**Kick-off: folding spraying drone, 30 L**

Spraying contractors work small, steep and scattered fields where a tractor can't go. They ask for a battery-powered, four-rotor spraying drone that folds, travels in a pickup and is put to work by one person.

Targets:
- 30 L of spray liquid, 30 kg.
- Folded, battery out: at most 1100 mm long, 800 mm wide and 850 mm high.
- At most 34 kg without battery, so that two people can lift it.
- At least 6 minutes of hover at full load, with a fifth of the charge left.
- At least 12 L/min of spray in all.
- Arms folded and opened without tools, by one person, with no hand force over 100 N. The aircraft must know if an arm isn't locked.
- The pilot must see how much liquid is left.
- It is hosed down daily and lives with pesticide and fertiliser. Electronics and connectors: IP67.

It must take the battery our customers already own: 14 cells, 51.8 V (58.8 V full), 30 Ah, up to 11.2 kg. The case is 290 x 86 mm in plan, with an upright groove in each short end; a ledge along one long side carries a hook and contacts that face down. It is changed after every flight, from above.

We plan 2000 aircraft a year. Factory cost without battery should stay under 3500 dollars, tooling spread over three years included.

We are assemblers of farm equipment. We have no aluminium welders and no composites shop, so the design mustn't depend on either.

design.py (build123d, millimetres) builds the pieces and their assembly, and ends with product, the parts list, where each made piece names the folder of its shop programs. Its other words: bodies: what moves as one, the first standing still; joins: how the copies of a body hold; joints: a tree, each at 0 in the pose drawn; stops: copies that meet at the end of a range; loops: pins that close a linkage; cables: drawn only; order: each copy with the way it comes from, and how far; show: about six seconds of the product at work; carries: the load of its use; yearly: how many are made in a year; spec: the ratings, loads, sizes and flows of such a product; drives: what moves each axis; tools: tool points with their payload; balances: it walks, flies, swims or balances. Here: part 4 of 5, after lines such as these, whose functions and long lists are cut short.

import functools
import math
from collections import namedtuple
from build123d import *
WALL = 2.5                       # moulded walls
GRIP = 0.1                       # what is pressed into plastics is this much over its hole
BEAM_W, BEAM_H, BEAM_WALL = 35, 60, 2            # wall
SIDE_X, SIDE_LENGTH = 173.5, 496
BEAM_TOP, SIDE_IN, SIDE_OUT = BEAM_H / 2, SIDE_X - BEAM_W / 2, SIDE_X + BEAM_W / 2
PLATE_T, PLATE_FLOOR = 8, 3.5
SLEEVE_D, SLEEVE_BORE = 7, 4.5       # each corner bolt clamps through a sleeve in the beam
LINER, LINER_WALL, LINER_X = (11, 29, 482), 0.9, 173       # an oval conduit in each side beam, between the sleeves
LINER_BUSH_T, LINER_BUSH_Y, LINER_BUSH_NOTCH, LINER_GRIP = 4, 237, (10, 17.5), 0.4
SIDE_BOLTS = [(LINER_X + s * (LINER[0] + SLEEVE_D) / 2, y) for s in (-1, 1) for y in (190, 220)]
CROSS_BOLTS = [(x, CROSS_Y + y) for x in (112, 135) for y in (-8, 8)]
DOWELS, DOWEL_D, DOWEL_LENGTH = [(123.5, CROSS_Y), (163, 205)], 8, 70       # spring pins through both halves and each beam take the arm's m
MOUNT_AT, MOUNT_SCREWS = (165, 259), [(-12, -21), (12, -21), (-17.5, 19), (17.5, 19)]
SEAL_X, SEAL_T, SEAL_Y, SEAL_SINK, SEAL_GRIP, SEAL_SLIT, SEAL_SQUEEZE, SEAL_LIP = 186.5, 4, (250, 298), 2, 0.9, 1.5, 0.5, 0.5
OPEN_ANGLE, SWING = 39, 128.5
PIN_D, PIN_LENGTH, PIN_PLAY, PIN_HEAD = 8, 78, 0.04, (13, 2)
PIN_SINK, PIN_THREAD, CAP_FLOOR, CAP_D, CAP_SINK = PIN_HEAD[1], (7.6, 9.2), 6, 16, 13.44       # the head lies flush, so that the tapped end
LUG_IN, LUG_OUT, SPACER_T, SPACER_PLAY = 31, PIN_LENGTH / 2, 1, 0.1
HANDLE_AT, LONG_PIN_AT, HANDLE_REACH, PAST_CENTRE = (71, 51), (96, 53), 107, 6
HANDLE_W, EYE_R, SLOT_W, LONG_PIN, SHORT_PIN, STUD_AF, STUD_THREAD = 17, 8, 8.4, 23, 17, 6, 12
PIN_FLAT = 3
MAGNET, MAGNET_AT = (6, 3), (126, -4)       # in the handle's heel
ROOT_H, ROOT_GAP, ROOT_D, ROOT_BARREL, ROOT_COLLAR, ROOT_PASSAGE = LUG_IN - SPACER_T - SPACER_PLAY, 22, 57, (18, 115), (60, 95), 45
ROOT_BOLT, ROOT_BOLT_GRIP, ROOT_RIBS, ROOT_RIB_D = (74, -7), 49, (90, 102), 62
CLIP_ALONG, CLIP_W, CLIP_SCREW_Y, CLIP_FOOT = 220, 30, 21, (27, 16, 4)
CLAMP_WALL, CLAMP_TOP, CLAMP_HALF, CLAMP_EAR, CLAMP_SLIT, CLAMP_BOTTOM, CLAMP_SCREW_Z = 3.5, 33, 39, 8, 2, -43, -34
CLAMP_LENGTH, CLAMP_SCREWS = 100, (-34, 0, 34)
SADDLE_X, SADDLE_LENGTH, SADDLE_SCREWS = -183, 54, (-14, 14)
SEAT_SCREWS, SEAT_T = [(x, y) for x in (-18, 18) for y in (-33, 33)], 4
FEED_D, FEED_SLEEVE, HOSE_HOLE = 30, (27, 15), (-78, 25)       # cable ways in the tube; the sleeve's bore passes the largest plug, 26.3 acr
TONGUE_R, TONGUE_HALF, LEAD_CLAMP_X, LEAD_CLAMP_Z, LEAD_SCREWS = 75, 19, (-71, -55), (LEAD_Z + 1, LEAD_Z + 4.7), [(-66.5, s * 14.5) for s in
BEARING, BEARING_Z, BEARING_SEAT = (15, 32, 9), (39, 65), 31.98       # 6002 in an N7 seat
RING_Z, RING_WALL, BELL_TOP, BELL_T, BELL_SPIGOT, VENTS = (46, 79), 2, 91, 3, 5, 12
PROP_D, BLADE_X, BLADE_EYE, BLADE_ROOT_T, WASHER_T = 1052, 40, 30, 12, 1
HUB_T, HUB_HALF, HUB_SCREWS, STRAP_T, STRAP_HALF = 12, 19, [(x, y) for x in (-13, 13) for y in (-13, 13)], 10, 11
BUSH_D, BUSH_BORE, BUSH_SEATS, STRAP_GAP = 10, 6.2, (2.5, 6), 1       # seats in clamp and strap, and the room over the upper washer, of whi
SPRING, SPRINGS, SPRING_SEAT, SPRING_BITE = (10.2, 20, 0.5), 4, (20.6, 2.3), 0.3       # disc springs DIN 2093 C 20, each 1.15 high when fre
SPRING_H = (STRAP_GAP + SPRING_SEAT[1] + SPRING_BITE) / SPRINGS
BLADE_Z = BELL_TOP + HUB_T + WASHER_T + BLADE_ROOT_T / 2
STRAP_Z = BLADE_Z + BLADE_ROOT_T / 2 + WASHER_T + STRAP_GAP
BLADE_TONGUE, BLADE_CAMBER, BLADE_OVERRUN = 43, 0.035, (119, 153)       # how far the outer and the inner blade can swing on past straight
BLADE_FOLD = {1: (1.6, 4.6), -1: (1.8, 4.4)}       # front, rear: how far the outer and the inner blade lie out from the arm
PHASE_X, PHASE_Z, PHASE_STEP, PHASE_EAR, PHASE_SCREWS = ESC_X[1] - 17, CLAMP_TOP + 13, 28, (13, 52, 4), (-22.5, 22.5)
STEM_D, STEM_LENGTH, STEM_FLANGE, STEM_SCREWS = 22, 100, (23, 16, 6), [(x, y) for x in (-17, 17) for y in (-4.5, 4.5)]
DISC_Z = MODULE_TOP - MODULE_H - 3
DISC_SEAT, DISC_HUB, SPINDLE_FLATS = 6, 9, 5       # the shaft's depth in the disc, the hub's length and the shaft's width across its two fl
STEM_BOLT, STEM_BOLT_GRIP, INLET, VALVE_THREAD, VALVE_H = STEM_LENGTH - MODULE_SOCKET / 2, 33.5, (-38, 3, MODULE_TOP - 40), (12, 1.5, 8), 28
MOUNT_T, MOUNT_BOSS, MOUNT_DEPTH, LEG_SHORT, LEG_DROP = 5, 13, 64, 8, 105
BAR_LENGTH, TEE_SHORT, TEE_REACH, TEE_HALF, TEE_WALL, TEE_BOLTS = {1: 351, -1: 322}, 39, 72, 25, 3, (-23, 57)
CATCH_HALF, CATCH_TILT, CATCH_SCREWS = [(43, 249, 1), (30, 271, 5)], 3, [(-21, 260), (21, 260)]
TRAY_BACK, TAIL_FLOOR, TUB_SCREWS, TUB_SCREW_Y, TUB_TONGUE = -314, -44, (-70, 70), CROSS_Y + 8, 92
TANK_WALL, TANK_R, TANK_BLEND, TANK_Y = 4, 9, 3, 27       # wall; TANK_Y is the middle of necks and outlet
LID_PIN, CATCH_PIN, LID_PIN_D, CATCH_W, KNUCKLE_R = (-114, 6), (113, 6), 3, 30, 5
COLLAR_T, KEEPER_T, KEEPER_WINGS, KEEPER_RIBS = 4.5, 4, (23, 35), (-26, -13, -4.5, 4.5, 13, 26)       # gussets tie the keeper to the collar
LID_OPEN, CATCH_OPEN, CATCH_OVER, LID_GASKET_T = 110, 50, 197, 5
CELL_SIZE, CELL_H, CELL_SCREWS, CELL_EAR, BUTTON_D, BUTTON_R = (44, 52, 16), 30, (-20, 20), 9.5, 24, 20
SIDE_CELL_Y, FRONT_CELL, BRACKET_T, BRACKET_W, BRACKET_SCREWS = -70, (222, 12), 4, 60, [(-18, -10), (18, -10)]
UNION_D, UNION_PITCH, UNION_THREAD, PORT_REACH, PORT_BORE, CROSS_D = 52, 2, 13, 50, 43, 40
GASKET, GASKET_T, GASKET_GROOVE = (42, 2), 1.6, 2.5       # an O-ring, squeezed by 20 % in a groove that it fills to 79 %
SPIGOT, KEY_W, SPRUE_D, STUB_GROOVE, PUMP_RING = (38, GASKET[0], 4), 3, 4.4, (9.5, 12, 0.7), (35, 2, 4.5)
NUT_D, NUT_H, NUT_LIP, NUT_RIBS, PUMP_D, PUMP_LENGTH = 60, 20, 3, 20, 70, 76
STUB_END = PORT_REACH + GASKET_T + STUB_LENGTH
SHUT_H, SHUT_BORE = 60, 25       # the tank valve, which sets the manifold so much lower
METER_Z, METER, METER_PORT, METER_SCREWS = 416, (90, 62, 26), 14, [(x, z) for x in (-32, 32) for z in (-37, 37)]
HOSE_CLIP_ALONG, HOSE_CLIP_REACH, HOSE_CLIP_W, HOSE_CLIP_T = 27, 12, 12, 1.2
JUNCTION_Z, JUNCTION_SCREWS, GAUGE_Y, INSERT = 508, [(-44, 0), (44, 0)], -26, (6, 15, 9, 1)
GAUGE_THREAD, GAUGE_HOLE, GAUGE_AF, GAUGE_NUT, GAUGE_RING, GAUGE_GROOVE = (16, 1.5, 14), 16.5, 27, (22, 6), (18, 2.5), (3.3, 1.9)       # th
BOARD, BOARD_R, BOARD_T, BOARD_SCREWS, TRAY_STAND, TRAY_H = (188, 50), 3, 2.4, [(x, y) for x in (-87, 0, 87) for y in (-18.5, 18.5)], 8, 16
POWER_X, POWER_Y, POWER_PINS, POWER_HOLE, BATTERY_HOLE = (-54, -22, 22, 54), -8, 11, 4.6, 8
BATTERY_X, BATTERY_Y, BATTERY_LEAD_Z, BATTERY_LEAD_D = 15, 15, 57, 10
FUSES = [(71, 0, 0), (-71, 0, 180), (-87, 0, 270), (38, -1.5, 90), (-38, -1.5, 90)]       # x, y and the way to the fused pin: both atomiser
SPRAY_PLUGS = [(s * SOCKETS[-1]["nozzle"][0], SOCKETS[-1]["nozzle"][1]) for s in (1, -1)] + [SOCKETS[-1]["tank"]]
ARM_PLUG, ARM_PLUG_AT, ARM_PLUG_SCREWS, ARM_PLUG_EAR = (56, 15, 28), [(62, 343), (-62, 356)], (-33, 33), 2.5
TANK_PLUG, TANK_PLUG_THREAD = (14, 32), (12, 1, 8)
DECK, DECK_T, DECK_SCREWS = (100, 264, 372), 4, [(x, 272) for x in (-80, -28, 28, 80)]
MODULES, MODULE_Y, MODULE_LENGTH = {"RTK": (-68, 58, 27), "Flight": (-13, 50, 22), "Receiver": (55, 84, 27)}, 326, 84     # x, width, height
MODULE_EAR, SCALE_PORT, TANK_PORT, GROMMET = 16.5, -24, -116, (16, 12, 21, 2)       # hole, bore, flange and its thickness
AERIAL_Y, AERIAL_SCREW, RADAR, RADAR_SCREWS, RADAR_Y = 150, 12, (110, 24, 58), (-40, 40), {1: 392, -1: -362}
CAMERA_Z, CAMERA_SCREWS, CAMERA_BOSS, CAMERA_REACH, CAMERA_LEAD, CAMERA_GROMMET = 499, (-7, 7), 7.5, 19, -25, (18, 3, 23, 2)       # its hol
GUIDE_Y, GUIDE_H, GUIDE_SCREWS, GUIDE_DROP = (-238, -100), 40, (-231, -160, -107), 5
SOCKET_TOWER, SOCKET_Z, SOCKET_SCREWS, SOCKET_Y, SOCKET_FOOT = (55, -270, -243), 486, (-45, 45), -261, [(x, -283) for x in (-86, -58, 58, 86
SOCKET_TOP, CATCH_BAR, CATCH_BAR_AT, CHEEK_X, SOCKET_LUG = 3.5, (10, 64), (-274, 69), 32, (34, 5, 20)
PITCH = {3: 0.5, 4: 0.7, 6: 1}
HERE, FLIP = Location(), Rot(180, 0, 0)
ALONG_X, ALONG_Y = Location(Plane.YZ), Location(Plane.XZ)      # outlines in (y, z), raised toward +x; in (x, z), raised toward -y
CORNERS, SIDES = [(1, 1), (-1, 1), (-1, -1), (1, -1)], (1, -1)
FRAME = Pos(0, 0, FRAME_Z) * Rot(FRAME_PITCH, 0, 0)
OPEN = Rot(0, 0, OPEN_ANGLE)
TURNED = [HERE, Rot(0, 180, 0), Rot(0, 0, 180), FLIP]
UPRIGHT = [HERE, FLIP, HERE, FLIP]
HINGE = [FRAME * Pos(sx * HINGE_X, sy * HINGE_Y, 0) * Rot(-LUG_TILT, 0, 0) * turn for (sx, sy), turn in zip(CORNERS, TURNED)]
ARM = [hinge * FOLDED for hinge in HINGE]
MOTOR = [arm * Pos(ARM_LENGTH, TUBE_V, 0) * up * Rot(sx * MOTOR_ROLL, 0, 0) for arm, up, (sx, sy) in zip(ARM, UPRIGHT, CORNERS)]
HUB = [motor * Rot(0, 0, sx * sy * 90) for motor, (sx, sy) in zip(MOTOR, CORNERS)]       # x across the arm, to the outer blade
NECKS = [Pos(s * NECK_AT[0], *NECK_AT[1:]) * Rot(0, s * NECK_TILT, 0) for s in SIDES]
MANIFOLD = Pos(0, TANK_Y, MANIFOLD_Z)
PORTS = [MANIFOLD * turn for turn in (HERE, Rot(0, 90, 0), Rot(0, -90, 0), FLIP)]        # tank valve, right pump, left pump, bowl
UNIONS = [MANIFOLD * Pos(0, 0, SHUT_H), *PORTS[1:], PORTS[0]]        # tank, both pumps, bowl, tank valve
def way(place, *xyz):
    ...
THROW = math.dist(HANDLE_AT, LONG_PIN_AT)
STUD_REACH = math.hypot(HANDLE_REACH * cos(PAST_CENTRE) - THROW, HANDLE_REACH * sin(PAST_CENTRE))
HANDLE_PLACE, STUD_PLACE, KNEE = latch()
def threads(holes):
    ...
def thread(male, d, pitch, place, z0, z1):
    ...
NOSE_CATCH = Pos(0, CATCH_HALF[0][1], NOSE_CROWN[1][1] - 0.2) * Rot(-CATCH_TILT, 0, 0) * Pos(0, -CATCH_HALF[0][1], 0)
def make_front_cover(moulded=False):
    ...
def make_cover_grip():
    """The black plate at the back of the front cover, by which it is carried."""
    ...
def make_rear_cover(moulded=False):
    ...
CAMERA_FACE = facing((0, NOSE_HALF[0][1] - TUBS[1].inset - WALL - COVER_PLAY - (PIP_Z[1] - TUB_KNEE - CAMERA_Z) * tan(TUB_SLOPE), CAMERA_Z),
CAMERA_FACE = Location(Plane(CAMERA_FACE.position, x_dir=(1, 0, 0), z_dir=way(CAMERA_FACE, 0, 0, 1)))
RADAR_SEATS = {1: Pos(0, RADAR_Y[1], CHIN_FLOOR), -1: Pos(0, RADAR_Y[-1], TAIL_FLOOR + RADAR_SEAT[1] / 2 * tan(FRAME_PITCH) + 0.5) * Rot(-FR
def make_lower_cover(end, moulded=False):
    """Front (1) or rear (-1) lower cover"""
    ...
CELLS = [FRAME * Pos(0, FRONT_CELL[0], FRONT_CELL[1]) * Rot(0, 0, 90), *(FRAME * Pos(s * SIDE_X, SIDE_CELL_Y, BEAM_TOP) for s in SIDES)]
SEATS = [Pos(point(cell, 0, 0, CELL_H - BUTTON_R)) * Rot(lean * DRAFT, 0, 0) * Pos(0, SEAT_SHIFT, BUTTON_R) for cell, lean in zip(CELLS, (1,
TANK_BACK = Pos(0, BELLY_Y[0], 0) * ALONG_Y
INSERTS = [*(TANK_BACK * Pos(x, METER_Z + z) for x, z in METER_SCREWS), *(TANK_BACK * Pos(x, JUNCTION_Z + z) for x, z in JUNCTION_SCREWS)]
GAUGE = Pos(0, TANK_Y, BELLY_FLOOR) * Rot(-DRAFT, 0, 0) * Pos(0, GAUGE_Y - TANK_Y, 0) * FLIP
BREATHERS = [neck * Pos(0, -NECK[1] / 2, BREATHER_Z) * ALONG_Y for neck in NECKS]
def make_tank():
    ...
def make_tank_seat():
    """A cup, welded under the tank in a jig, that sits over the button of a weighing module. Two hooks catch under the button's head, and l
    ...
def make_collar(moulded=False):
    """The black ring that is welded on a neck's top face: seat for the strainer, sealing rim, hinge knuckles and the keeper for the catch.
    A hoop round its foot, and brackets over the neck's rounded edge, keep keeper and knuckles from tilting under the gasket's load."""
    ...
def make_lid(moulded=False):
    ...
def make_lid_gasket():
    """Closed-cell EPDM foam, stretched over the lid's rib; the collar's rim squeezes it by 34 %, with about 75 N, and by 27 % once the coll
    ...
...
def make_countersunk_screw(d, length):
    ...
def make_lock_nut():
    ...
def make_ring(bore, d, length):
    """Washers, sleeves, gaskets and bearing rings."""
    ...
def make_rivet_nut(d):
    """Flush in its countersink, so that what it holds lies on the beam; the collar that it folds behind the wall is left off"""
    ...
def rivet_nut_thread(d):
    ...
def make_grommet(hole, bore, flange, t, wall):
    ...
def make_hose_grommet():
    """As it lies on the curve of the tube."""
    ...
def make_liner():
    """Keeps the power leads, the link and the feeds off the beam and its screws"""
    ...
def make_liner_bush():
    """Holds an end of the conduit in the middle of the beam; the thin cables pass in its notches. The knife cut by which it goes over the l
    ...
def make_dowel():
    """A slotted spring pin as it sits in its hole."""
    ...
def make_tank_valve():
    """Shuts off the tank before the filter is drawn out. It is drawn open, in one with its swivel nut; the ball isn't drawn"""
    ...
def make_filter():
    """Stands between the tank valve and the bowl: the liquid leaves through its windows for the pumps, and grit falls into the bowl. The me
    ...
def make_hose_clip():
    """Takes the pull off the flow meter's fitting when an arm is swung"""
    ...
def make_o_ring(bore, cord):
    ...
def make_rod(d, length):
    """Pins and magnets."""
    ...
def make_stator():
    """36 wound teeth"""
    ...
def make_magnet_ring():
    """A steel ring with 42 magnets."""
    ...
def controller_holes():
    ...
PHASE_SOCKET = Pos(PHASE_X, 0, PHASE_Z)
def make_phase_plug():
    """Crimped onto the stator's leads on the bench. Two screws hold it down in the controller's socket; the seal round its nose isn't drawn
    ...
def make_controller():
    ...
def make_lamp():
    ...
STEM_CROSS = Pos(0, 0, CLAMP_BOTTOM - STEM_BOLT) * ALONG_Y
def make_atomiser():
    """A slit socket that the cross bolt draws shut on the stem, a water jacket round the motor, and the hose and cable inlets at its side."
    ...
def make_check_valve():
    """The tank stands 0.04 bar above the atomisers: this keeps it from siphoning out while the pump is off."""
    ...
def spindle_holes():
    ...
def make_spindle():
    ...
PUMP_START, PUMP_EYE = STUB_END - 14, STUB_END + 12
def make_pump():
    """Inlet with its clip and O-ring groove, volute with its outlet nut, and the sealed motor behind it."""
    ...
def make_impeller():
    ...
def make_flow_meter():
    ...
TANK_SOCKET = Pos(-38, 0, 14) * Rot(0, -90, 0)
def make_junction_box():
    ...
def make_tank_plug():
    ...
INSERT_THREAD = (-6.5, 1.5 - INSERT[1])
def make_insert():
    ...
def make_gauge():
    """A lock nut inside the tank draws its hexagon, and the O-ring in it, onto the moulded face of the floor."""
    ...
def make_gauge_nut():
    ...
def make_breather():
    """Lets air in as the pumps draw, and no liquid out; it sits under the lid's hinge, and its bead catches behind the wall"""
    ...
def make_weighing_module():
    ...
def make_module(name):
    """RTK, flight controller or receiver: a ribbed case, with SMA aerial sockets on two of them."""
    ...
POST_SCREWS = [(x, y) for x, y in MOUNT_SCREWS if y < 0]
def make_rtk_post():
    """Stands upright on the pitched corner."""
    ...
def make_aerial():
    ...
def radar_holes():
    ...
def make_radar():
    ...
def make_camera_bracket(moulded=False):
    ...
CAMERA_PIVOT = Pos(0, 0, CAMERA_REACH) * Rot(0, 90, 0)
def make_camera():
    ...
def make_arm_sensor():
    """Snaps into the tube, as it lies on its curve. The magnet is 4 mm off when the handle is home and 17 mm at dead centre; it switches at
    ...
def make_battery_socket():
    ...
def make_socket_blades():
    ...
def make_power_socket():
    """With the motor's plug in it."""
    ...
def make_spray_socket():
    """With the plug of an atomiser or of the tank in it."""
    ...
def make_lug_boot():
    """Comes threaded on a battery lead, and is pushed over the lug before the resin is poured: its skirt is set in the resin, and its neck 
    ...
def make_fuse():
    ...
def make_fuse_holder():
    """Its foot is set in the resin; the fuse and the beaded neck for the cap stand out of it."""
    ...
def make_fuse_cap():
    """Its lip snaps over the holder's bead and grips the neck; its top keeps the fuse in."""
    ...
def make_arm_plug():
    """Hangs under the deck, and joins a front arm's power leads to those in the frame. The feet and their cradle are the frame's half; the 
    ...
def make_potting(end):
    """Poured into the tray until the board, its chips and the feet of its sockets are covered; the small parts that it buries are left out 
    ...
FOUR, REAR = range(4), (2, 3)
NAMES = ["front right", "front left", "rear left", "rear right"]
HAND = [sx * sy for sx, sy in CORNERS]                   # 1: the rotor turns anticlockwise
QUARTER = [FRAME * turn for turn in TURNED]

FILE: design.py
CORNER_BOLTS = [FRAME * Pos(sx * x, sy * y, 0) for sx, sy in CORNERS for x, y in SIDE_BOLTS + CROSS_BOLTS]
CORNER_PINS = [FRAME * Pos(sx * x, sy * y, -DOWEL_LENGTH / 2) for sx, sy in CORNERS for x, y in DOWELS]
ARM_PLUGS = [FRAME * Pos(x, y, BEAM_TOP) * FLIP for x, y in ARM_PLUG_AT]
BEAM_NUTS = [*map(side_beam_nuts, SIDES), *map(cross_beam_nuts, SIDES)]
PINS = [hinge * at * up for at in (HERE, OPEN * Pos(*HANDLE_AT)) for hinge, up in zip(HINGE, UPRIGHT)]
HANDLES = [hinge * HANDLE_PLACE for hinge in HINGE]
STUDS = [hinge * STUD_PLACE for hinge in HINGE]
ROOT_BOLTS = [arm * Pos(*ROOT_BOLT) * up for arm, up in zip(ARM, UPRIGHT)]
SADDLES = [motor * Pos(SADDLE_X, 0, 0) for motor in MOTOR]
PIVOTS = [hub * Pos(s * BLADE_X, 0, 0) for hub in HUB for s in SIDES]
SPRING_STACK = [Pos(0, 0, STRAP_Z + SPRING_SEAT[1] - n * SPRING_H) * (Pos(0, 0, -SPRING_H) if n % 2 else FLIP) for n in reversed(range(SPRINGS))]       # from the washer up; both ends bear on their rims
FOLDS = [90 - fold for sx, sy in CORNERS for fold in BLADE_FOLD[sy]]
BLADES = [pivot * Pos(0, 0, BLADE_Z) * Rot(0, 0, HAND[i // 2] * fold) for i, (pivot, fold) in enumerate(zip(PIVOTS, FOLDS))]
BOARDS = {end: FRAME * TRAYS[end] * Pos(0, 0, TRAY_STAND) for end in SIDES}
FUSE_HOLDERS = [BOARDS[-1] * Pos(0, 0, BOARD_T) * place for place in FUSE_PLACES]
DECK_TOP = FRAME * Pos(0, 0, BEAM_TOP + DECK_T)
POSTS = [FRAME * Pos(s * MOUNT_AT[0], MOUNT_AT[1], BEAM_TOP + PLATE_T) for s in SIDES]
RADARS = [RADAR_SEATS[1], FRAME * RADAR_SEATS[-1]]
TUB_SCREW_PLACES = [FRAME * Pos(x, end * TUB_SCREW_Y, -BEAM_TOP - WALL) * FLIP for end in SIDES for x in TUB_SCREWS]
METER_PLACE, JUNCTION = TANK_BACK * Pos(0, METER_Z, INSERT[3]), TANK_BACK * Pos(0, JUNCTION_Z, INSERT[3])
PUMPS = PORTS[1:3]
ACROSS = Rot(0, 90, 0)


def screws(kind, d, length, places):
    screw = make_screw(kind, d, length)
    return [place * screw for place in places]


def copies(piece, places):
    return [place * piece for place in places]


if __name__ == "__main__":
    assembly = Compound(children=[
        FRAME * make_side_beam(1),  # Right side beam-1
        FRAME * make_side_beam(-1),  # Left side beam-1
        FRAME * make_cross_beam(1),  # Front cross beam-1
        FRAME * make_cross_beam(-1),  # Rear cross beam-1
        *copies(make_rivet_nut(4), [FRAME * p for row in BEAM_NUTS for p in row]),  # Rivet nut
        *copies(make_rivet_nut(3), [FRAME * p for end in SIDES for p in board_nuts(end)]),  # Board nut
        *copies(make_ring(SLEEVE_BORE, SLEEVE_D - PIN_PLAY, BEAM_H), [p * Pos(0, 0, -BEAM_TOP) for p in CORNER_BOLTS]),  # Beam sleeve
        *copies(make_liner(), [FRAME * Pos(s * LINER_X, 0, 0) for s in SIDES]),  # Beam liner
        *copies(make_liner_bush(), [q * Pos(SIDE_X, LINER_BUSH_Y + LINER_BUSH_T / 2, 0) * ALONG_Y for q in QUARTER]),  # Liner bush
        *copies(make_dowel(), CORNER_PINS),  # Corner pin
        *copies(make_grommet(*GROMMET, BEAM_WALL), [FRAME * p for s in SIDES for p in cable_ports(s)]),  # Beam grommet
        *copies(make_corner(1, 1), HINGE[::3]),  # Right corner cap
        *copies(make_corner(-1, -1), HINGE[::3]),  # Right corner seat
        *copies(make_corner(1, -1), HINGE[1:3]),  # Left corner cap
        *copies(make_corner(-1, 1), HINGE[1:3]),  # Left corner seat
        *copies(make_cable_seal(), [q * Pos(SEAL_X, 0, 0) * ALONG_X for q in QUARTER]),  # Cable seal
        *screws("ISO4762", 4, 75, [p * Pos(0, 0, BEAM_TOP + PLATE_FLOOR) for p in CORNER_BOLTS]),  # Corner bolt
        *copies(make_lock_nut(), [p * FLIP * Pos(0, 0, BEAM_TOP + PLATE_FLOOR) for p in CORNER_BOLTS]),  # Corner nut
        *copies(make_clip(), CLIPS),  # Arm clip
        *copies(make_clip_pad(), [p * Rot(90, 0, 0) for p in CLIPS]),  # Clip pad
        *screws("ISO4762", 4, 14, [p * s * Pos(0, 0, CLIP_FOOT[2]) for p in CLIPS for s in CLIP_SCREWS]),  # Clip screw
        *copies(make_hose_clip(), [FRAME * hose_clip_place(s) for s in SIDES]),  # Hose clip
        *screws("ISO7380", 4, 12, [FRAME * hose_clip_place(s) * Pos(0, 0, HOSE_CLIP_T) for s in SIDES]),  # Hose clip screw
        *copies(make_guide(), [FRAME * p for p in GUIDES]),  # Battery guide
        *screws("ISO7380", 4, 14, [FRAME * p * Pos(y, 0, 3) for p in GUIDES for y in GUIDE_SCREWS]),  # Guide screw
        FRAME * make_socket_bracket(),  # Socket bracket-1
        *screws("ISO7380", 4, 14, [FRAME * Pos(x, y, BEAM_TOP + 3) for x, y in SOCKET_FOOT]),  # Socket bracket screw
        FRAME * BAR * make_catch_bar(),  # Catch bar-1
        *screws("ISO7380", 4, 12, [FRAME * BAR * turn * Pos(0, 0, CHEEK_X + 4) for turn in (HERE, FLIP)]),  # Catch bar screw
        FRAME * SOCKET * make_battery_socket(),  # Battery socket-1
        FRAME * SOCKET * make_socket_blades(),  # Socket blades-1
        FRAME * SOCKET * make_socket_cap(),  # Socket cap-1
        *screws("ISO7380", 4, 14, [FRAME * SOCKET * Pos(x, 0, 4) for x in SOCKET_SCREWS]),  # Socket screw
        *copies(make_lock_nut(), [FRAME * SOCKET * Pos(x, 0, -SOCKET_TOP) * FLIP for x in SOCKET_SCREWS]),  # Socket nut
        *copies(make_board_tray(), [FRAME * TRAYS[end] for end in SIDES]),  # Board tray
        BOARDS[1] * make_board(1),  # Front board-1
        BOARDS[-1] * make_board(-1),  # Rear board-1
        *copies(make_power_socket(), [BOARDS[-1] * Pos(x, POWER_Y, BOARD_T) for x in POWER_X]),  # Motor plug
        *copies(make_spray_socket(), [BOARDS[-1] * Pos(x, y, BOARD_T) for x, y in SPRAY_PLUGS]),  # Spray plug
        *copies(make_lug_boot(), [BOARDS[-1] * Pos(s * BATTERY_X, BATTERY_Y, BOARD_T) for s in SIDES]),  # Lug boot
        *copies(make_fuse_holder(), FUSE_HOLDERS),  # Fuse holder
        *copies(make_fuse(), FUSE_HOLDERS[:2]),  # Nozzle fuse
        FUSE_HOLDERS[2] * make_fuse(),  # Tank fuse-1
        *copies(make_fuse(), FUSE_HOLDERS[3:]),  # Feed fuse
        *copies(make_fuse_cap(), FUSE_HOLDERS),  # Fuse cap
        FRAME * TRAYS[1] * make_potting(1),  # Front potting-1
        FRAME * TRAYS[-1] * make_potting(-1),  # Rear potting-1
        *screws("ISO4762", 3, 25, [FRAME * TRAYS[end] * Pos(x, y, TRAY_H) for end in SIDES for x, y in BOARD_SCREWS]),  # Board screw
        FRAME * Pos(0, 0, BEAM_TOP) * make_deck(),  # Avionics deck-1
        *screws("ISO7380", 4, 14, [DECK_TOP * Pos(x, y) for x, y in DECK_SCREWS]),  # Deck screw
        *copies(make_arm_plug(), ARM_PLUGS),  # Arm plug
        *screws("ISO7380", 3, 6, [p * Pos(x, 0, ARM_PLUG_EAR) for p in ARM_PLUGS for x in ARM_PLUG_SCREWS]),  # Arm plug screw
        DECK_TOP * make_module("RTK"),  # RTK module-1
        DECK_TOP * make_module("Flight"),  # Flight controller-1
        DECK_TOP * make_module("Receiver"),  # Receiver module-1
        *screws("ISO4762", 3, 20, [DECK_TOP * Pos(x, y, MODULE_EAR) for name in MODULES for x, y in module_screws(name)]),  # Module screw
        *copies(make_rtk_post(), POSTS),  # RTK post
        *screws("ISO4762", 4, 10, [p * Pos(x, y, 4) for p in POSTS for x, y in POST_SCREWS]),  # Post screw
        *copies(make_aerial(), [FRAME * p for p in AERIALS]),  # Receiver aerial
        *screws("ISO4762", 4, 16, [FRAME * p * Pos(0, AERIAL_SCREW, 5) for p in AERIALS]),  # Aerial screw
        FRAME * make_scale_bracket(),  # Scale bracket-1
        *screws("ISO7380", 4, 14, [FRAME * SCALE_BRACKET * Pos(x, y, BRACKET_T) for x, y in BRACKET_SCREWS]),  # Scale bracket screw
        *copies(make_weighing_module(), CELLS),  # Weighing module
        *screws("ISO4762", 4, 20, [p * Pos(0, y, CELL_EAR) for p in CELLS for y in CELL_SCREWS]),  # Weighing screw
        *copies(make_lock_nut(), [CELLS[0] * Pos(0, y, -BRACKET_T) * FLIP for y in CELL_SCREWS]),  # Weighing nut
        HERE * make_leg(1),  # Right leg-1
        HERE * make_leg(-1),  # Left leg-1
        *copies(make_foot(), FEET),  # Foot
        *copies(make_leg_mount(), MOUNTS),  # Leg mount
        *screws("ISO4762", 4, 20, [p * Pos(x, y, MOUNT_BOSS) for p in MOUNTS for x, y in MOUNT_SCREWS]),  # Mount screw
        *screws("ISO4762", 4, 12, [p * MOUNT_CLAMP * Pos(0, 0, MOUNT_EAR) for p in MOUNTS]),  # Leg clamp screw
        BARS[1] * make_crossbar(1),  # Front crossbar-1
        BARS[-1] * make_crossbar(-1),  # Rear crossbar-1
        *copies(make_tee_half(), [p * turn for p in TEES for turn in TURNED[:2]]),  # Tee half
        *screws("ISO4762", 4, 16, [p * Pos(0, TEE_BOLTS[0], 4) for p in TEES]),  # Tee screw
        *screws("ISO4762", 4, 45, [p * Pos(0, TEE_BOLTS[1], TEE_GRIP) for p in TEES]),  # Tee bolt
        *copies(make_lock_nut(), [p * Pos(0, y, -z) * FLIP for p in TEES for y, z in zip(TEE_BOLTS, (4, TEE_GRIP))]),  # Tee nut
        *copies(make_root(), ARM),  # Arm root
        *copies(make_stop_pad(), [arm * STOP_PAD_PLACE for arm in ARM]),  # Stop pad
        MOTOR[0] * make_tube(0),  # Front right tube-1
        MOTOR[1] * make_tube(1),  # Front left tube-1
        MOTOR[2] * make_tube(2),  # Rear left tube-1
        MOTOR[3] * make_tube(3),  # Rear right tube-1
        *screws("ISO4762", 4, 55, [p * Pos(0, 0, ROOT_BOLT_GRIP / 2) for p in ROOT_BOLTS]),  # Root bolt
        *copies(make_lock_nut(), [p * FLIP * Pos(0, 0, ROOT_BOLT_GRIP / 2) for p in ROOT_BOLTS]),  # Root nut
        *copies(make_rod(*MAGNET), [p * MAGNET_PLACE for p in HANDLES]),  # Magnet
        *copies(make_ring(8.2, 20, SPACER_T), [p * turn * Pos(0, 0, ROOT_H + SPACER_PLAY / 2) for p in HINGE for turn in (HERE, FLIP)]),  # Hinge spacer
        *copies(make_hinge_pin(), [p * Pos(0, 0, PIN_SEAT) for p in PINS]),  # Hinge pin
        *copies(make_pin_cap(), [p * FLIP * Pos(0, 0, PIN_SEAT) for p in PINS]),  # Pin cap
        *copies(make_countersunk_screw(6, 12), [p * FLIP * Pos(0, 0, PIN_SEAT + CAP_DEPTH + CAP_FLOOR) for p in PINS]),  # Pin screw
        *copies(make_handle(), HANDLES),  # Latch handle
        *copies(make_latch_pin(LONG_PIN), STUDS),  # Long latch pin

        *copies(make_latch_pin(SHORT_PIN), [p * Pos(STUD_REACH, 0, 0) for p in STUDS]),  # Short latch pin
        *copies(make_stud(), [p * ACROSS for p in STUDS]),  # Latch stud
        *screws("ISO4762", 4, 12, [p * ACROSS * Pos(0, 0, STUD_REACH + PIN_FLAT) for p in STUDS]),  # Stud screw
        *copies(make_arm_sensor(), [arm * SENSOR_PLACE for arm in ARM]),  # Arm sensor
        *copies(make_clamp(False), MOTOR),  # Motor clamp
        *copies(make_clamp(True), SADDLES),  # Controller saddle
        *screws("ISO4762", 4, 16, [p * clamp_screw(x) for m, s in zip(MOTOR, SADDLES) for p, row in ((m, CLAMP_SCREWS), (s, SADDLE_SCREWS)) for x in row]),  # Clamp screw
        *screws("ISO4762", 4, 12, [p * Pos(x, y, CLAMP_TOP - SEAT_T) * FLIP for pair in zip(MOTOR, SADDLES) for p in pair for x, y in SEAT_SCREWS]),  # Seat screw
        *copies(make_ring(FEED_SLEEVE[0], FEED_D + GRIP, FEED_SLEEVE[1]), [p * Pos(0, 0, CLAMP_TOP - FEED_SLEEVE[1]) for p in SADDLES]),  # Feed sleeve
        *copies(make_hose_grommet(), [p * Pos(HOSE_HOLE[0], 0, 0) for p in MOTOR[2:]]),  # Hose grommet
        *copies(make_controller(), MOTOR),  # Speed controller
        *copies(make_lamp(), MOTOR),  # Arm lamp
        *copies(make_motor_base(), MOTOR),  # Motor base
        *copies(make_stator(), MOTOR),  # Stator
        *copies(make_lead_clamp(), MOTOR),  # Lead clamp
        *screws("ISO7380", 3, 10, [p * Pos(x, y, LEAD_CLAMP_Z[1]) for p in MOTOR for x, y in LEAD_SCREWS]),  # Lead clamp screw
        *copies(make_phase_plug(), [p * PHASE_SOCKET for p in MOTOR]),  # Phase plug
        *screws("ISO7380", 3, 10, [p * PHASE_SOCKET * Pos(0, y, PHASE_EAR[2]) for p in MOTOR for y in PHASE_SCREWS]),  # Phase plug screw
        *copies(make_ring(24.5, BEARING[1], BEARING[2]), [p * Pos(0, 0, z) for p in MOTOR for z in BEARING_Z]),  # Bearing outer ring
        *copies(make_ring(BEARING[0], 20.4, BEARING[2]), [p * Pos(0, 0, z) for p in MOTOR for z in BEARING_Z]),  # Bearing inner ring
        *copies(make_bearing_spacer(), [p * Pos(0, 0, BEARING_Z[0] + BEARING[2]) for p in HUB]),  # Bearing spacer
        *copies(make_bell(), HUB),  # Motor bell
        *copies(make_magnet_ring(), HUB),  # Magnet ring
        *copies(make_shaft(), HUB),  # Motor shaft
        *copies(make_ring(6.4, 18, 1.6), [p * Pos(0, 0, BEARING_Z[0] - 1.6) for p in HUB]),  # Shaft washer
        *screws("ISO7380", 6, 12, [p * Pos(0, 0, BEARING_Z[0] - 1.6) * FLIP for p in HUB]),  # Shaft screw
        *copies(make_prop_clamp(), [p * Pos(0, 0, BELL_TOP) for p in HUB]),  # Propeller clamp
        *screws("ISO4762", 4, 16, [p * Pos(x, y, BELL_TOP + HUB_T - HUB_SINK[1]) for p in HUB for x, y in HUB_SCREWS]),  # Propeller screw
        *copies(make_blade(1), BLADES[:2] + BLADES[4:6]),  # Anticlockwise blade
        *copies(make_blade(-1), BLADES[2:4] + BLADES[6:]),  # Clockwise blade
        *copies(make_blade_eye(), BLADES),  # Blade eye
        *copies(make_ring(BUSH_D + 0.2, 27, WASHER_T), [p * Pos(0, 0, z) for p in PIVOTS for z in (BELL_TOP + HUB_T, BLADE_Z + BLADE_ROOT_T / 2)]),  # Friction washer
        *copies(make_blade_spring(), [p * layer for p in PIVOTS for layer in SPRING_STACK]),  # Blade spring
        *copies(make_blade_bush(), [p * Pos(0, 0, BELL_TOP + HUB_T - BUSH_SEATS[0]) for p in PIVOTS]),  # Blade bush
        *copies(make_strap(), [p * Pos(0, 0, STRAP_Z) for p in HUB]),  # Propeller strap
        *screws("ISO7380", 6, 35, [p * Pos(0, 0, STRAP_Z + STRAP_T - STRAP_FLUTE[2]) for p in PIVOTS]),  # Blade bolt
        *copies(make_stem(), [p * Pos(0, 0, CLAMP_BOTTOM) for p in MOTOR[2:]]),  # Atomiser stem
        *screws("ISO4762", 3, 16, [p * Pos(x, y, CLAMP_BOTTOM - STEM_FLANGE[2]) * FLIP for p in MOTOR[2:] for x, y in STEM_SCREWS]),  # Stem screw
        *copies(make_atomiser(), MOTOR[2:]),  # Atomiser motor
        *screws("ISO4762", 4, 40, [p * STEM_CROSS * Pos(0, 0, STEM_BOLT_GRIP / 2) for p in MOTOR[2:]]),  # Atomiser bolt
        *copies(make_lock_nut(), [p * STEM_CROSS * FLIP * Pos(0, 0, STEM_BOLT_GRIP / 2) for p in MOTOR[2:]]),  # Atomiser nut
        *copies(make_check_valve(), [p * Pos(INLET) for p in MOTOR[2:]]),  # Check valve
        *copies(make_spindle(), MOTOR[2:]),  # Atomiser spindle
        *copies(make_disc(), [p * Pos(0, 0, DISC_Z) for p in MOTOR[2:]]),  # Atomiser disc
        *screws("ISO7380", 4, 10, [p * Pos(0, 0, DISC_Z - DISC_HUB) * FLIP for p in MOTOR[2:]]),  # Disc screw
        HERE * make_lower_cover(1),  # Front lower cover-1
        FRAME * make_lower_cover(-1),  # Rear lower cover-1
        *screws("ISO7380", 4, 14, TUB_SCREW_PLACES),  # Cover screw
        *copies(make_radar(), RADARS),  # Radar
        *screws("ISO7380", 4, 8, [p * Pos(x, 0, WALL) for p in RADARS for x in RADAR_SCREWS]),  # Radar screw
        CAMERA_FACE * Pos(0, CAMERA_LEAD) * make_grommet(*CAMERA_GROMMET, WALL),  # Camera grommet-1
        CAMERA_FACE * make_camera_bracket(),  # Camera bracket-1
        *screws("TAPPING", 2.9, 9.5, [CAMERA_FACE * Pos(x, 0, -WALL) * FLIP for x in CAMERA_SCREWS]),  # Camera bracket screw
        CAMERA_FACE * Pos(0, 0, CAMERA_REACH) * make_camera(),  # Camera-1
        CAMERA_FACE * CAMERA_PIVOT * Pos(0, 0, 15) * make_screw("ISO4762", 4, 35),  # Camera bolt-1
        CAMERA_FACE * CAMERA_PIVOT * FLIP * Pos(0, 0, 15) * make_lock_nut(),  # Camera nut-1
        HERE * make_front_cover(),  # Front cover-1
        NOSE_CATCH * make_cover_grip(),  # Cover grip-1
        *screws("TAPPING", 2.9, 9.5, [NOSE_CATCH * Pos(x, y, -WALL) * FLIP for x, y in CATCH_SCREWS]),  # Grip screw
        FRAME * make_rear_cover(),  # Rear cover-1
        HERE * make_tank(),  # Tank-1
        *copies(make_tank_seat(), SEATS),  # Tank seat
        *copies(make_collar(), NECKS),  # Neck collar
        *copies(make_strainer(), [p * Pos(0, 0, COLLAR_T) for p in NECKS]),  # Strainer
        *copies(make_lid(), NECKS),  # Lid
        *copies(make_lid_gasket(), NECKS),  # Lid gasket
        *copies(make_rod(LID_PIN_D, 60), [p * Pos(-30, *LID_PIN) * ACROSS for p in NECKS]),  # Lid pin
        *copies(make_lid_catch(), [p * ALONG_X for p in NECKS]),  # Lid catch
        *copies(make_rod(LID_PIN_D, 40), [p * Pos(-20, *CATCH_PIN) * ACROSS for p in NECKS]),  # Catch pin
        *copies(make_insert(), INSERTS),  # Tank insert
        METER_PLACE * make_flow_meter(),  # Flow meter-1
        JUNCTION * make_junction_box(),  # Junction box-1
        JUNCTION * TANK_SOCKET * make_tank_plug(),  # Tank plug-1
        *screws("ISO7380", 4, 16, [p * Pos(0, 0, INSERT[3] + 3) for p in INSERTS]),  # Meter screw
        GAUGE * make_gauge(),  # Level gauge-1
        GAUGE * Pos(0, 0, GAUGE_GROOVE[1] / 2) * make_o_ring(*GAUGE_RING),  # Gauge ring-1
        GAUGE * Pos(0, 0, -TANK_WALL) * FLIP * make_gauge_nut(),  # Gauge nut-1
        *copies(make_breather(), BREATHERS),  # Breather
        MANIFOLD * make_tank_valve(),  # Tank valve-1
        MANIFOLD * make_manifold(),  # Manifold-1
        MANIFOLD * make_filter(),  # Suction filter-1
        *copies(make_union_nut(), UNIONS[:4]),  # Union nut
        *copies(make_o_ring(*GASKET), [p * Pos(0, 0, PORT_REACH + GASKET_T / 2) for p in UNIONS]),  # Union gasket
        *copies(make_union_stub(), UNIONS[:3]),  # Union stub
        PORTS[3] * make_bowl(),  # Sediment bowl-1
        *copies(make_pump(), PUMPS),  # Pump
        *copies(make_o_ring(*PUMP_RING[:2]), [p * Pos(0, 0, STUB_END - PUMP_RING[2]) for p in PUMPS]),  # Pump ring
        *copies(make_impeller(), PUMPS),  # Impeller
    ])


# ---------------------------------------------------------------- the product
def made(name, material, finish, **more):
    return {name: {"folder": name.lower().replace(" ", "_"), "material": material, "finish": finish, **more}}


def bought(name, what, finish=None, grams=None, **more):
    return {name: {"bought": what, **({"finish": finish} if finish else {}), **({"grams": grams} if grams else {}), **more}}


def named(name, *numbers):
    return [f"{name}-{n + 1}" for n in numbers]


def share(name, k, each):
    """The copies of a piece that belong to corner k."""
    return named(name, *range(k * each, (k + 1) * each))


ALU, CAST, NYLON, STEEL, HARD, SHELL = "aluminium 6061-T6", "aluminium A380", "PA6-GF30", "stainless steel 303", "stainless steel 420", "PC-ABS"
BLACK, ANODISED, PLASTIC, RUBBER, BRIGHT, SLATE = "#26262b paint", "#26262b anodised", "#232328 plastic", "black rubber", "stainless steel", "#6b6a82 plastic"
BEAMS = ["Right side beam", "Left side beam", "Front cross beam", "Rear cross beam"]
TUBES = [f"{name.capitalize()} tube" for name in NAMES]
MOTOR_KIT = "frameless brushless outrunner motor 111 x 18, 85 rpm/V, 2410 W, 7810 W peak"
PUMP_KIT, ATOMISER_KIT, SOCKET_KIT = "impeller pump with brushless motor 48 V 30 W, 8 L/min, 36 mm clip-on inlet", "liquid-cooled atomiser motor 48 V 500 W", "battery blade socket 60 V, 300 A lasting and 600 A for 10 s"
FASTENERS = {"ISO4762 M4x75": ["Corner bolt"], "ISO10511 M4": ["Corner nut", "Tee nut", "Root nut", "Camera nut", "Socket nut", "Weighing nut", "Atomiser nut"], "ISO4762 M4x10": ["Post screw"],
             "ISO7380 M4x14": ["Guide screw", "Socket bracket screw", "Socket screw", "Deck screw", "Scale bracket screw", "Cover screw"], "ISO7380 M4x8": ["Radar screw"], "ISO7380 M4x10": ["Disc screw"],
             "ISO7380 M4x12": ["Catch bar screw", "Hose clip screw"], "ISO7380 M4x16": ["Meter screw"], "ISO7380 M3x10": ["Lead clamp screw", "Phase plug screw"], "ISO10642 M6x12": ["Pin screw"], "ISO7380 M6x12": ["Shaft screw"], "ISO7380 M6x35": ["Blade bolt"],
             "ISO4762 M3x16": ["Stem screw"], "ISO4762 M3x20": ["Module screw"], "ISO4762 M3x25": ["Board screw"], "ISO7380 M3x6": ["Arm plug screw"], "ISO4762 M4x12": ["Leg clamp screw", "Stud screw", "Seat screw"], "ISO4762 M4x14": ["Clip screw"],
             "ISO4762 M4x16": ["Tee screw", "Clamp screw", "Aerial screw", "Propeller screw"], "ISO4762 M4x20": ["Mount screw", "Weighing screw"], "ISO4762 M4x35": ["Camera bolt"],
             "ISO4762 M4x40": ["Atomiser bolt"], "ISO4762 M4x45": ["Tee bolt"], "ISO4762 M4x55": ["Root bolt"], "TAPPING 2.9x9.5": ["Camera bracket screw", "Grip screw"]}
DARK_SCREWS = ("Lead clamp screw", "Phase plug screw", "Propeller screw", "Socket screw", "Catch bar screw")
PIECES = [
    *(made(name, ALU, ANODISED) for name in BEAMS),
    made("Right corner cap", CAST, BLACK, threads=threads(corner_holes(1, 1))), made("Right corner seat", CAST, BLACK, threads=threads(corner_holes(-1, -1))),
    made("Left corner cap", CAST, BLACK, threads=threads(corner_holes(1, -1))), made("Left corner seat", CAST, BLACK, threads=threads(corner_holes(-1, 1))),
    made("Cable seal", "rubber EPDM", RUBBER), made("Arm clip", NYLON, PLASTIC), made("Clip pad", "rubber EPDM", RUBBER), made("Battery guide", NYLON, PLASTIC),
    made("Socket cap", "rubber EPDM", RUBBER), made("Socket bracket", NYLON + " V0", PLASTIC), made("Catch bar", STEEL, BRIGHT, threads=threads(catch_bar_holes())), made("Board tray", NYLON + " V0", PLASTIC),
    made("Front board", "FR4", "black"), made("Rear board", "FR4", "black"), made("Avionics deck", "aluminium 5052-H32", ANODISED, threads=threads(deck_holes())),
    made("Scale bracket", "aluminium 5052-H32", ANODISED), made("Right leg", ALU, BLACK), made("Left leg", ALU, BLACK), made("Foot", "rubber EPDM", RUBBER),
    made("Leg mount", CAST, BLACK, threads=threads(mount_holes())), made("Front crossbar", ALU, ANODISED), made("Rear crossbar", ALU, ANODISED), made("Tee half", NYLON, PLASTIC),
    made("Arm root", CAST, BLACK), made("Hinge pin", HARD, BRIGHT, threads=threads(hinge_pin_holes())), made("Latch handle", CAST, BLACK),
    made("Long latch pin", HARD, BRIGHT, threads=threads(latch_pin_holes(LONG_PIN))), made("Short latch pin", HARD, BRIGHT),
    made("Latch stud", HARD, BRIGHT, threads=[*threads(stud_holes()), thread(True, 4, PITCH[4], HERE, STUD_TIP, STUD_TIP + STUD_THREAD - 2)]),
    made("Motor clamp", ALU, ANODISED, threads=threads(clamp_holes(False))), made("Controller saddle", ALU, ANODISED, threads=threads(clamp_holes(True))),
    made("Motor base", CAST, BLACK, threads=threads(base_holes())), made("Motor bell", CAST, BLACK, threads=threads(bell_holes())), made("Motor shaft", STEEL, BRIGHT, threads=threads(shaft_holes())),
    made("Propeller clamp", "aluminium 7075-T6", ANODISED, threads=threads(hub_holes())), made("Propeller strap", "aluminium 7075-T6", ANODISED),
    made("Anticlockwise blade", NYLON, "#2b2b31 plastic"), made("Clockwise blade", NYLON, "#2b2b31 plastic"), made("Atomiser stem", CAST, BLACK), made("Atomiser disc", NYLON, PLASTIC),
    made("Front cover", SHELL, SLATE), made("Rear cover", SHELL, SLATE), made("Front lower cover", SHELL, "#3a3a45 plastic"), made("Rear lower cover", SHELL, "#3a3a45 plastic"),
    made("Cover grip", SHELL, "#111114 plastic"), made("Camera bracket", NYLON, PLASTIC),
    made("Tank", "HDPE", "#d4d4de plastic"), made("Tank seat", "HDPE", PLASTIC), made("Neck collar", "HDPE", PLASTIC), made("Strainer", "PP", "white plastic"),
    made("Lid", "PP-GF30", "#2b2b31 plastic"), made("Lid gasket", "foam", RUBBER), made("Lid catch", NYLON, "#2b2b31 plastic"),
    made("Manifold", "PP", "#e4e4ea plastic", threads=[thread(True, UNION_D, UNION_PITCH, MANIFOLD.inverse() * p, PORT_REACH - UNION_THREAD, PORT_REACH) for p in PORTS]),
    made("Union nut", "PP", PLASTIC, threads=[thread(False, UNION_D, UNION_PITCH, HERE, NUT_TOP - NUT_H, PORT_REACH)]), made("Union stub", "HDPE", "#e4e4ea plastic"), made("Sediment bowl", "PP", "clear"),
    made("Bearing spacer", ALU, "aluminium"), made("Blade bush", HARD, BRIGHT),
    made("Blade eye", "aluminium 7075-T6", "aluminium"), made("Pin cap", ALU, ANODISED), made("Stop pad", "rubber EPDM", RUBBER), made("Liner bush", "rubber EPDM", RUBBER), made("Lead clamp", NYLON, PLASTIC),
    *(bought(name, "carbon fibre tube 50 x 47 x 670, drilled", "#2e2e34 plastic", 235, material="carbon fibre") for name in TUBES),
    bought("Stator", MOTOR_KIT, "copper", 640), bought("Magnet ring", MOTOR_KIT, "blackened steel", 280), bought("Bearing outer ring", "BEARING 6002"), bought("Bearing inner ring", "BEARING 6002"),
    bought("Speed controller", "FOC speed controller 14S, 150 A peak, isolated PWM and CAN, potted, with a three-pole phase socket", BLACK, 330, threads=threads(controller_holes())), bought("Arm lamp", "LED navigation lamp 12 V 2 W, ribbed rubber plug for a 47 mm bore", "#d8d8e4 plastic", 30),
    bought("Atomiser motor", ATOMISER_KIT, BLACK, 390, threads=[thread(False, *VALVE_THREAD[:2], Pos(INLET), 0, -VALVE_THREAD[2] - 3)]), bought("Atomiser spindle", ATOMISER_KIT, BRIGHT, 10, threads=threads(spindle_holes())),
    bought("Pump", PUMP_KIT, PLASTIC, 330), bought("Impeller", PUMP_KIT, "white plastic", 30), bought("Flow meter", "two-channel ultrasonic flow meter 12 V 1 W, 12 mm hose in, 10 mm out", "#39404d plastic", 150),
    bought("Junction box", "potted junction box with an M12 socket and four leads, 12 V and 5 V from 24-80 V", PLASTIC, 70, threads=[thread(False, *TANK_PLUG_THREAD[:2], TANK_SOCKET, 0, -TANK_PLUG_THREAD[2] - 2)]),
    bought("Tank plug", "sealed M12 plug, four poles, T-coded, 63 V 12 A", PLASTIC, 14, threads=[thread(True, *TANK_PLUG_THREAD[:2], HERE, 0, -TANK_PLUG_THREAD[2])]),
    bought("Tank valve", "PP ball valve, 25 mm bore, 60 mm long, M52 x 2 thread and swivel nut", PLASTIC, 100, material="PP",
           threads=[thread(True, UNION_D, UNION_PITCH, HERE, SHUT_H + PORT_REACH - UNION_THREAD, SHUT_H + PORT_REACH), thread(False, UNION_D, UNION_PITCH, HERE, NUT_TOP - NUT_H, PORT_REACH)]),
    bought("Suction filter", "suction filter element 27 x 107, 50 mesh stainless on a PP cage", "#2f5fb0 plastic", 12, material="PP"),
    bought("Level gauge", "capacitive level probe 5 V, M16 x 1.5 with an O-ring groove", PLASTIC, 30, threads=[thread(True, *GAUGE_THREAD[:2], HERE, 0, -GAUGE_THREAD[2])]),
    bought("Gauge nut", "lock nut M16 x 1.5, serrated, PP", PLASTIC, 1.2, material="PP", threads=[thread(False, *GAUGE_THREAD[:2], HERE, 0, GAUGE_NUT[1])]), bought("Gauge ring", "ORING 18x2.5", RUBBER, material="rubber EPDM"),
    bought("Check valve", "anti-drip check valve M12 x 1.5, 10 mm push-in, opens at 0.15 bar, with its sealing ring", PLASTIC, 9, threads=[thread(True, *VALVE_THREAD[:2], HERE, 0, -VALVE_THREAD[2])]),
    bought("Breather", "umbrella breather valve, 12 mm sealing plug", PLASTIC, 2), bought("Pump ring", "ORING 35x2", RUBBER, material="rubber EPDM"),
    *(bought(name, f"blind rivet nut M{d}, reduced head, sheet 0.5-{d - 1}, stainless", BRIGHT, grams, threads=rivet_nut_thread(d)) for name, d, grams in (("Rivet nut", 4, 1.1), ("Board nut", 3, 0.7))),
    bought("Beam sleeve", "aluminium round spacer M4 x 60, plain, outside 7", "aluminium", 3.6, material=ALU),
    bought("Beam liner", "oval PVC conduit 29 x 11", "#26262b plastic", 38, material="PVC"), bought("Corner pin", "slotted spring pin ISO 8752 8 x 70, stainless", BRIGHT, 16),
    bought("Beam grommet", "rubber grommet for a 16 mm hole, 16 x 12, 2 mm panel", RUBBER, 1.44, material="rubber", flexible=True),
    bought("Camera grommet", "split rubber grommet for an 18 mm hole, 18 x 3, 2.5 mm panel", RUBBER, 2.5, material="rubber"),
    bought("Hose grommet", "rubber grommet for a 25 mm hole, 25 x 19, 1.5 mm panel", RUBBER, 3, material="rubber"), bought("Feed sleeve", "rubber cable sleeve 27 x 30 x 15", RUBBER, 2.4, material="rubber"),
    bought("Hose clip", "rubber-lined P-clip 10 mm, 12 wide, M4, stainless", RUBBER, 4),
    bought("Lid pin", "hinge pin 3 x 60, one end knurled, stainless", BRIGHT, 3.3), bought("Catch pin", "slotted spring pin ISO 8752 3 x 40, stainless", BRIGHT, 1.4),
    bought("Tank insert", "closed-end blind rivet nut M4, knurled, seal under the head, stainless", BRIGHT, 2, threads=[thread(False, 4, PITCH[4], HERE, *INSERT_THREAD)]), bought("Union gasket", "ORING 42x2", RUBBER, material="rubber EPDM"),
    bought("Weighing module", "strain-gauge weighing module 50 kg, 12 V, CAN", BLACK, 110), bought("Arm sensor", "potted Hall switch 12 V, snap-in for a 15 mm hole", PLASTIC, 8), bought("Magnet", "MAGNET 6x3", BLACK),
    bought("RTK module", "RTK and 4G module 12 V 4 W", BLACK, 170), bought("Flight controller", "flight controller 12-80 V 5 W, four PWM outputs, two CAN buses", BLACK, 130), bought("Receiver module", "radio receiver module 12 V 5 W", BLACK, 220),
    bought("RTK post", "helical RTK aerial on a post", PLASTIC, 70), bought("Receiver aerial", "2.4 GHz whip aerial with foot", PLASTIC, 20),
    bought("Radar", "obstacle radar 24 GHz, 12 V 3 W", PLASTIC, 150, threads=threads(radar_holes())), bought("Camera", "FPV camera 12 V 2 W", PLASTIC, 30),
    bought("Battery socket", SOCKET_KIT, PLASTIC, 40), bought("Socket blades", SOCKET_KIT, "brass", 36), bought("Motor plug", "sealed two-pole power socket and plug 150 A", "#e8821e plastic", 30),
    bought("Spray plug", "sealed keyed socket and plug, two poles 30 A and two signal poles", PLASTIC, 9), bought("Arm plug", "sealed two-pole in-line power connector 150 A, its socket half on a cradle with feet", "#e8821e plastic", 38),
    bought("Phase plug", "sealed keyed right-angle plug, three poles 150 A, 6 mm contacts for 8 mm2 leads", PLASTIC, 32),
    bought("Lug boot", "right-angle terminal boot for a 35 mm2 lead", RUBBER, 4.5, material="rubber EPDM"),
    bought("Fuse holder", "sealed board holder for a mini blade fuse, 80 V 30 A", PLASTIC, 3), bought("Fuse cap", "sealing cap for a mini blade fuse holder", RUBBER, 0.9, material="silicone"),
    *(bought(f"{name} fuse", f"mini blade fuse {amps} A 70 V, breaks 1.5 kA", f"{colour} plastic", 0.6) for name, amps, colour in (("Nozzle", 20, "#e3c51c"), ("Tank", 5, "#c9a063"), ("Feed", 3, "#7a4fb0"))),
    *(bought(name, "soft clear polyurethane potting resin", "clear", grams, material="TPU") for name, grams in (("Front potting", 120), ("Rear potting", 105))),
    bought("Hinge spacer", "acetal washer 8.2 x 20 x 1", PLASTIC, 0.4, material="acetal (POM)"), bought("Friction washer", "nylon friction washer 10.2 x 27 x 1", PLASTIC, 0.6, material="PA6"),
    bought("Blade spring", "disc spring DIN 2093 C, 20 x 10.2 x 0.5, 254 N, stainless", BRIGHT, 0.91, material="stainless spring steel 301", flexible=True),
    bought("Shaft washer", "large or penny washer ISO7093 M6, 18 x 1.6, zinc steel", "zinc steel", 2.8),
    *(bought(name, spec, "blackened steel" if name in DARK_SCREWS else BRIGHT) for spec, names in FASTENERS.items() for name in names),
]

BLADE_COPIES = [named("Anticlockwise blade" if HAND[i // 2] > 0 else "Clockwise blade", i // 4 * 2 + i % 2)[0] for i in range(8)]
BLADE_NAMES = [f"{name} {side} blade" for name in NAMES for side in ("outer", "inner")]
CAPS = ["Right corner cap-1", "Left corner cap-1", "Left corner cap-2", "Right corner cap-2"]
CORNER_SEATS = [cap.replace("cap", "seat") for cap in CAPS]
UPPER, LOWER = CAPS[:2] + CORNER_SEATS[2:], CORNER_SEATS[:2] + CAPS[2:]
WINGS, LEGS = ("right", "left"), ["Right leg-1", "Left leg-1", "Left leg-1", "Right leg-1"]
BOARD_PLUGS = [*share("Motor plug", 0, 4), *share("Spray plug", 0, 3), *share("Fuse holder", 0, 5)]
FUSE_COPIES = [*share("Nozzle fuse", 0, 2), "Tank fuse-1", *share("Feed fuse", 0, 2)]
bodies, joins, locked, joints, loops, stops, drives = {"frame": []}, [], [], [], [], [], []


def hinge(name, on, moves, place, axis=(0, 0, 1), **more):
    joints.append({"name": name, "type": "hinge", "on": on, "moves": moves, "at": tuple(place.position), "axis": tuple(way(place, *axis)), **more})


def drive(joint, fixed, moving, rated, peak, rpm):
    drives.append({"joint": joint, "by": [fixed, moving], "rated": rated, "peak": peak, "speed": rpm * 6, "brake": False})


def one(k, *names):
    return [named(name, k)[0] for name in names]


LOCKED = round(KNEE + PAST_CENTRE * THROW / STUD_REACH, 2)
OPENED = {f"{name} latch": LOCKED for name in NAMES}
SPREAD = {name: FOLDS[i] if i % 2 == 0 else 180 - FOLDS[i] for i, name in enumerate(BLADE_NAMES)}

for k, name in enumerate(NAMES):
    arm, handle, stud, rotor, tube = f"{name} arm", f"{name} handle", f"{name} stud", f"{name} rotor", f"{TUBES[k]}-1"
    bodies[arm] = [tube, *one(k, "Arm root", "Stop pad", "Root bolt", "Root nut", "Arm sensor", "Motor clamp", "Controller saddle", "Feed sleeve", "Speed controller", "Arm lamp", "Motor base", "Stator", "Lead clamp", "Phase plug"),
                   *share("Lead clamp screw", k, 2), *share("Phase plug screw", k, 2), *share("Clamp screw", k, 5), *share("Seat screw", k, 8), *share("Bearing outer ring", k, 2)]
    bodies[handle], bodies[stud] = one(k, "Latch handle", "Magnet"), one(k, "Latch stud", "Long latch pin", "Short latch pin", "Stud screw")
    bodies[rotor] = [*one(k, "Motor bell", "Magnet ring", "Motor shaft", "Bearing spacer", "Shaft washer", "Shaft screw", "Propeller clamp", "Propeller strap"),
                     *share("Bearing inner ring", k, 2), *share("Propeller screw", k, 4), *share("Friction washer", k, 4), *share("Blade spring", k, 2 * SPRINGS), *share("Blade bush", k, 2), *share("Blade bolt", k, 2)]
    joins += [[tube, *one(k, "Arm root"), "glue"], [*one(k, "Magnet", "Latch handle"), "glue"], [*one(k, "Arm sensor"), tube, "snap"], [*one(k, "Stop pad", "Arm root"), "glue"], [*one(k, "Motor clamp"), tube, "clamp"], [*one(k, "Controller saddle"), tube, "clamp"],
              [*one(k, "Arm lamp"), tube, "press"], [*one(k, "Stator", "Motor base"), "glue"], [*one(k, "Magnet ring", "Motor bell"), "glue"], [*one(k, "Motor shaft", "Motor bell"), "press"],
              *([c, *one(k, "Motor base"), "press"] for c in share("Bearing outer ring", k, 2)), *([c, *one(k, "Motor shaft"), "press"] for c in share("Bearing inner ring", k, 2)),
              [*one(k, "Feed sleeve", "Controller saddle"), "press"], [*one(k, "Clip pad", "Arm clip"), "glue"], [*one(k, "Foot"), LEGS[k], "press"], [*one(k, "Leg mount"), LEGS[k], "clamp"],
              *([c, LEGS[k], "clamp"] for c in share("Tee half", k, 2)), [*one(k, "Cable seal"), CAPS[k], "snap"],
              *([c, f"{beam}-1", "press"] for c, beam in zip(share("Corner pin", k, 2), (BEAMS[2 + (k in REAR)], BEAMS[k in (1, 2)])))]
    locked += [one(k, "Latch stud", "Long latch pin"), one(k, "Stud screw", "Latch stud"), one(k, "Shaft screw", "Motor shaft"), *(one(i, "Pin screw", "Hinge pin") for i in (k, k + 4)),
               *([c, *one(k, "Propeller clamp")] for c in share("Blade bolt", k, 2)), *([c, *one(k, "Motor bell")] for c in share("Propeller screw", k, 4))]
    hinge(arm, "frame", arm, HINGE[k], range=[0, SWING + 0.25])       # on its way over centre the toggle presses it a little further into the pad
    hinge(handle, "frame", handle, HANDLES[k])
    # The clip holds the folded arm; open, the stop pad holds the toggle past centre, with the handle on the root
    hinge(f"{name} latch", handle, stud, STUDS[k] * Pos(STUD_REACH, 0, 0), (0, 0, -1), range=[0, LOCKED], holds_by=[*one(k, "Clip pad"), tube])
    loops.append({"between": [stud, arm], "at": tuple(STUDS[k].position), "axis": tuple(way(HINGE[k], 0, 0, 1))})
    stops += [{"joint": f"{name} latch", "at": 0, "between": one(k, "Latch stud", "Arm root")}, {"joint": f"{name} latch", "at": LOCKED, "between": one(k, "Latch handle", "Arm root")}]
    hinge(rotor, arm, rotor, MOTOR[k] * Pos(0, 0, BELL_TOP), (0, 0, HAND[k]), after={f"{name} latch": LOCKED, **{b: SPREAD[b] for b in BLADE_NAMES[2 * k:2 * k + 2]}})
    drive(rotor, *one(k, "Stator", "Magnet ring"), 5, 17, 3800)       # the controllers' limit
    for i in (2 * k, 2 * k + 1):
        bodies[BLADE_NAMES[i]] = [BLADE_COPIES[i], *one(i, "Blade eye")]
        joins.append([*bodies[BLADE_NAMES[i]], "overmould"])
        hinge(BLADE_NAMES[i], rotor, BLADE_NAMES[i], BLADES[i], (0, 0, HAND[k] * (1 if i % 2 else -1)), range=[0, SPREAD[BLADE_NAMES[i]] + BLADE_OVERRUN[i % 2]], after={f"{name} latch": LOCKED},
              holds_by=[named("Friction washer", 2 * i + 1)[0], BLADE_COPIES[i]])
for j, wing in enumerate(WINGS):
    k, lid, catch, pump, atomiser = REAR[j], f"{wing} lid", f"{wing} catch", f"{wing} pump", f"{WINGS[1 - j]} atomiser"
    bodies[f"{NAMES[k]} arm"] += [*one(j, "Atomiser stem", "Atomiser motor", "Atomiser bolt", "Atomiser nut", "Check valve", "Hose grommet"), *share("Stem screw", j, 4)]
    bodies[atomiser], bodies[pump] = one(j, "Atomiser spindle", "Atomiser disc", "Disc screw"), one(j, "Impeller")
    bodies[lid], bodies[catch] = one(j, "Lid", "Lid gasket", "Lid pin", "Catch pin"), one(j, "Lid catch")
    # The atomiser slides onto its stem by hand, and its cross bolt holds it; the pump's clip is opened by hand
    joins += [[*one(j, "Neck collar"), "Tank-1", "weld"], [*one(j, "Strainer", "Neck collar"), "rests"], [*one(j, "Lid gasket", "Lid"), "press"],
              [*one(j, "Lid pin", "Lid"), "press"], [*one(j, "Catch pin", "Lid"), "press"], [*one(j, "Pump"), f"Union stub-{j + 2}", "snap"],
              [*one(j, "Breather"), "Tank-1", "snap"], [*one(j, "Hose grommet"), f"{TUBES[k]}-1", "snap"]]
    locked.append(one(j, "Disc screw", "Atomiser spindle"))
    hinge(atomiser, f"{NAMES[k]} arm", atomiser, MOTOR[k] * Pos(0, 0, DISC_Z), (0, 0, -1))
    drive(atomiser, *one(j, "Atomiser motor", "Atomiser spindle"), 0.4, 0.8, 12000)
    hinge(pump, "frame", pump, PUMPS[j] * Pos(0, 0, PUMP_EYE))
    drive(pump, *one(j, "Pump", "Impeller"), 0.048, 0.1, 6000)
    hinge(lid, "frame", lid, NECKS[j] * Pos(0, *LID_PIN), (1, 0, 0), range=[0, LID_OPEN], after={catch: CATCH_OPEN}, holds_by=one(j, "Lid catch", "Neck collar"))
    hinge(catch, lid, catch, NECKS[j] * Pos(0, *CATCH_PIN), (1, 0, 0), range=[0, CATCH_OVER], holds_by=one(j, "Lid catch", "Catch pin"))
joins += [*([c, "Tank-1", "weld"] for c in [*share("Tank seat", 0, 3), "Union stub-1"]), *([*one(i, "Tank seat", "Weighing module"), "snap"] for i in range(3)),
          *([c, "Tank-1", "crimp"] for c in share("Tank insert", 0, 6)), *([c, "Rear board-1", "solder"] for c in BOARD_PLUGS),
          *([f"{end} potting-1", c, "glue"] for j, end in enumerate(("Front", "Rear")) for c in (f"{end} board-1", *one(j, "Board tray"))), *([c, "Rear potting-1", "glue"] for c in share("Lug boot", 0, 2)),
          *([*one(i, "Fuse cap", "Fuse holder"), "snap"] for i in range(len(FUSES))),
          *([*one(k, "Liner bush"), c, "press"] for k in FOUR for c in (f"{BEAMS[k in (1, 2)]}-1", *one(k in (1, 2), "Beam liner"))),
          ["Front cover-1", "Front lower cover-1", "snap"], ["Rear cover-1", "Rear lower cover-1", "snap"], ["Camera grommet-1", "Front lower cover-1", "snap"], ["Socket cap-1", "Battery socket-1", "press"],
          *([f"Beam grommet-{n}", f"{BEAMS[n > 1]}-1", "snap"] for n in (1, 2, 3))]
# Each beam's rivet nuts, and where they are set.
numbers = iter(range(sum(map(len, BEAM_NUTS))))
RIVETED = {f"{beam}-1": [(*one(next(numbers), "Rivet nut"), p) for p in row] for beam, row in zip(BEAMS, BEAM_NUTS)}
for j, end in enumerate(SIDES):
    RIVETED[f"{BEAMS[2 + j]}-1"] += zip(share("Board nut", j, 6), board_nuts(end))
joins += [[nut, beam, "crimp"] for beam, nuts in RIVETED.items() for nut, _ in nuts]
joins += [[*pair, "glue"] for pair in locked]       # threadlocker, which all other screws in tapped holes get too


def put(names, place=HERE, toward=(0, 0, 1), travel=30, **more):
    """A step of the order: these copies come from that direction of a place."""
    return {"put": names if isinstance(names, list) else [names], "from": tuple(way(place, *toward)), "travel": travel, **more}


def first(*names):
    return {"put": list(names)}


def group(name, steps, *how):
    return [{"group": name, "steps": steps}, put(f"@{name}", *how)]


def beam_set(beam):
    """A beam gets its rivet nuts face by face, and is laid in the jig."""
    rows = {face: [nut for nut, p in RIVETED[f"{beam}-1"] if way(p, *UP).dot(Vector(face)) > 0.9] for face in (UP, DOWN, OUT, IN, (0, 1, 0), (0, -1, 0))}
    return group(beam.lower(), [first(f"{beam}-1"), *(put(nuts, FRAME, face, 15) for face, nuts in rows.items() if nuts)], FRAME)


UP, DOWN, OUT, IN = (0, 0, 1), (0, 0, -1), (1, 0, 0), (-1, 0, 0)
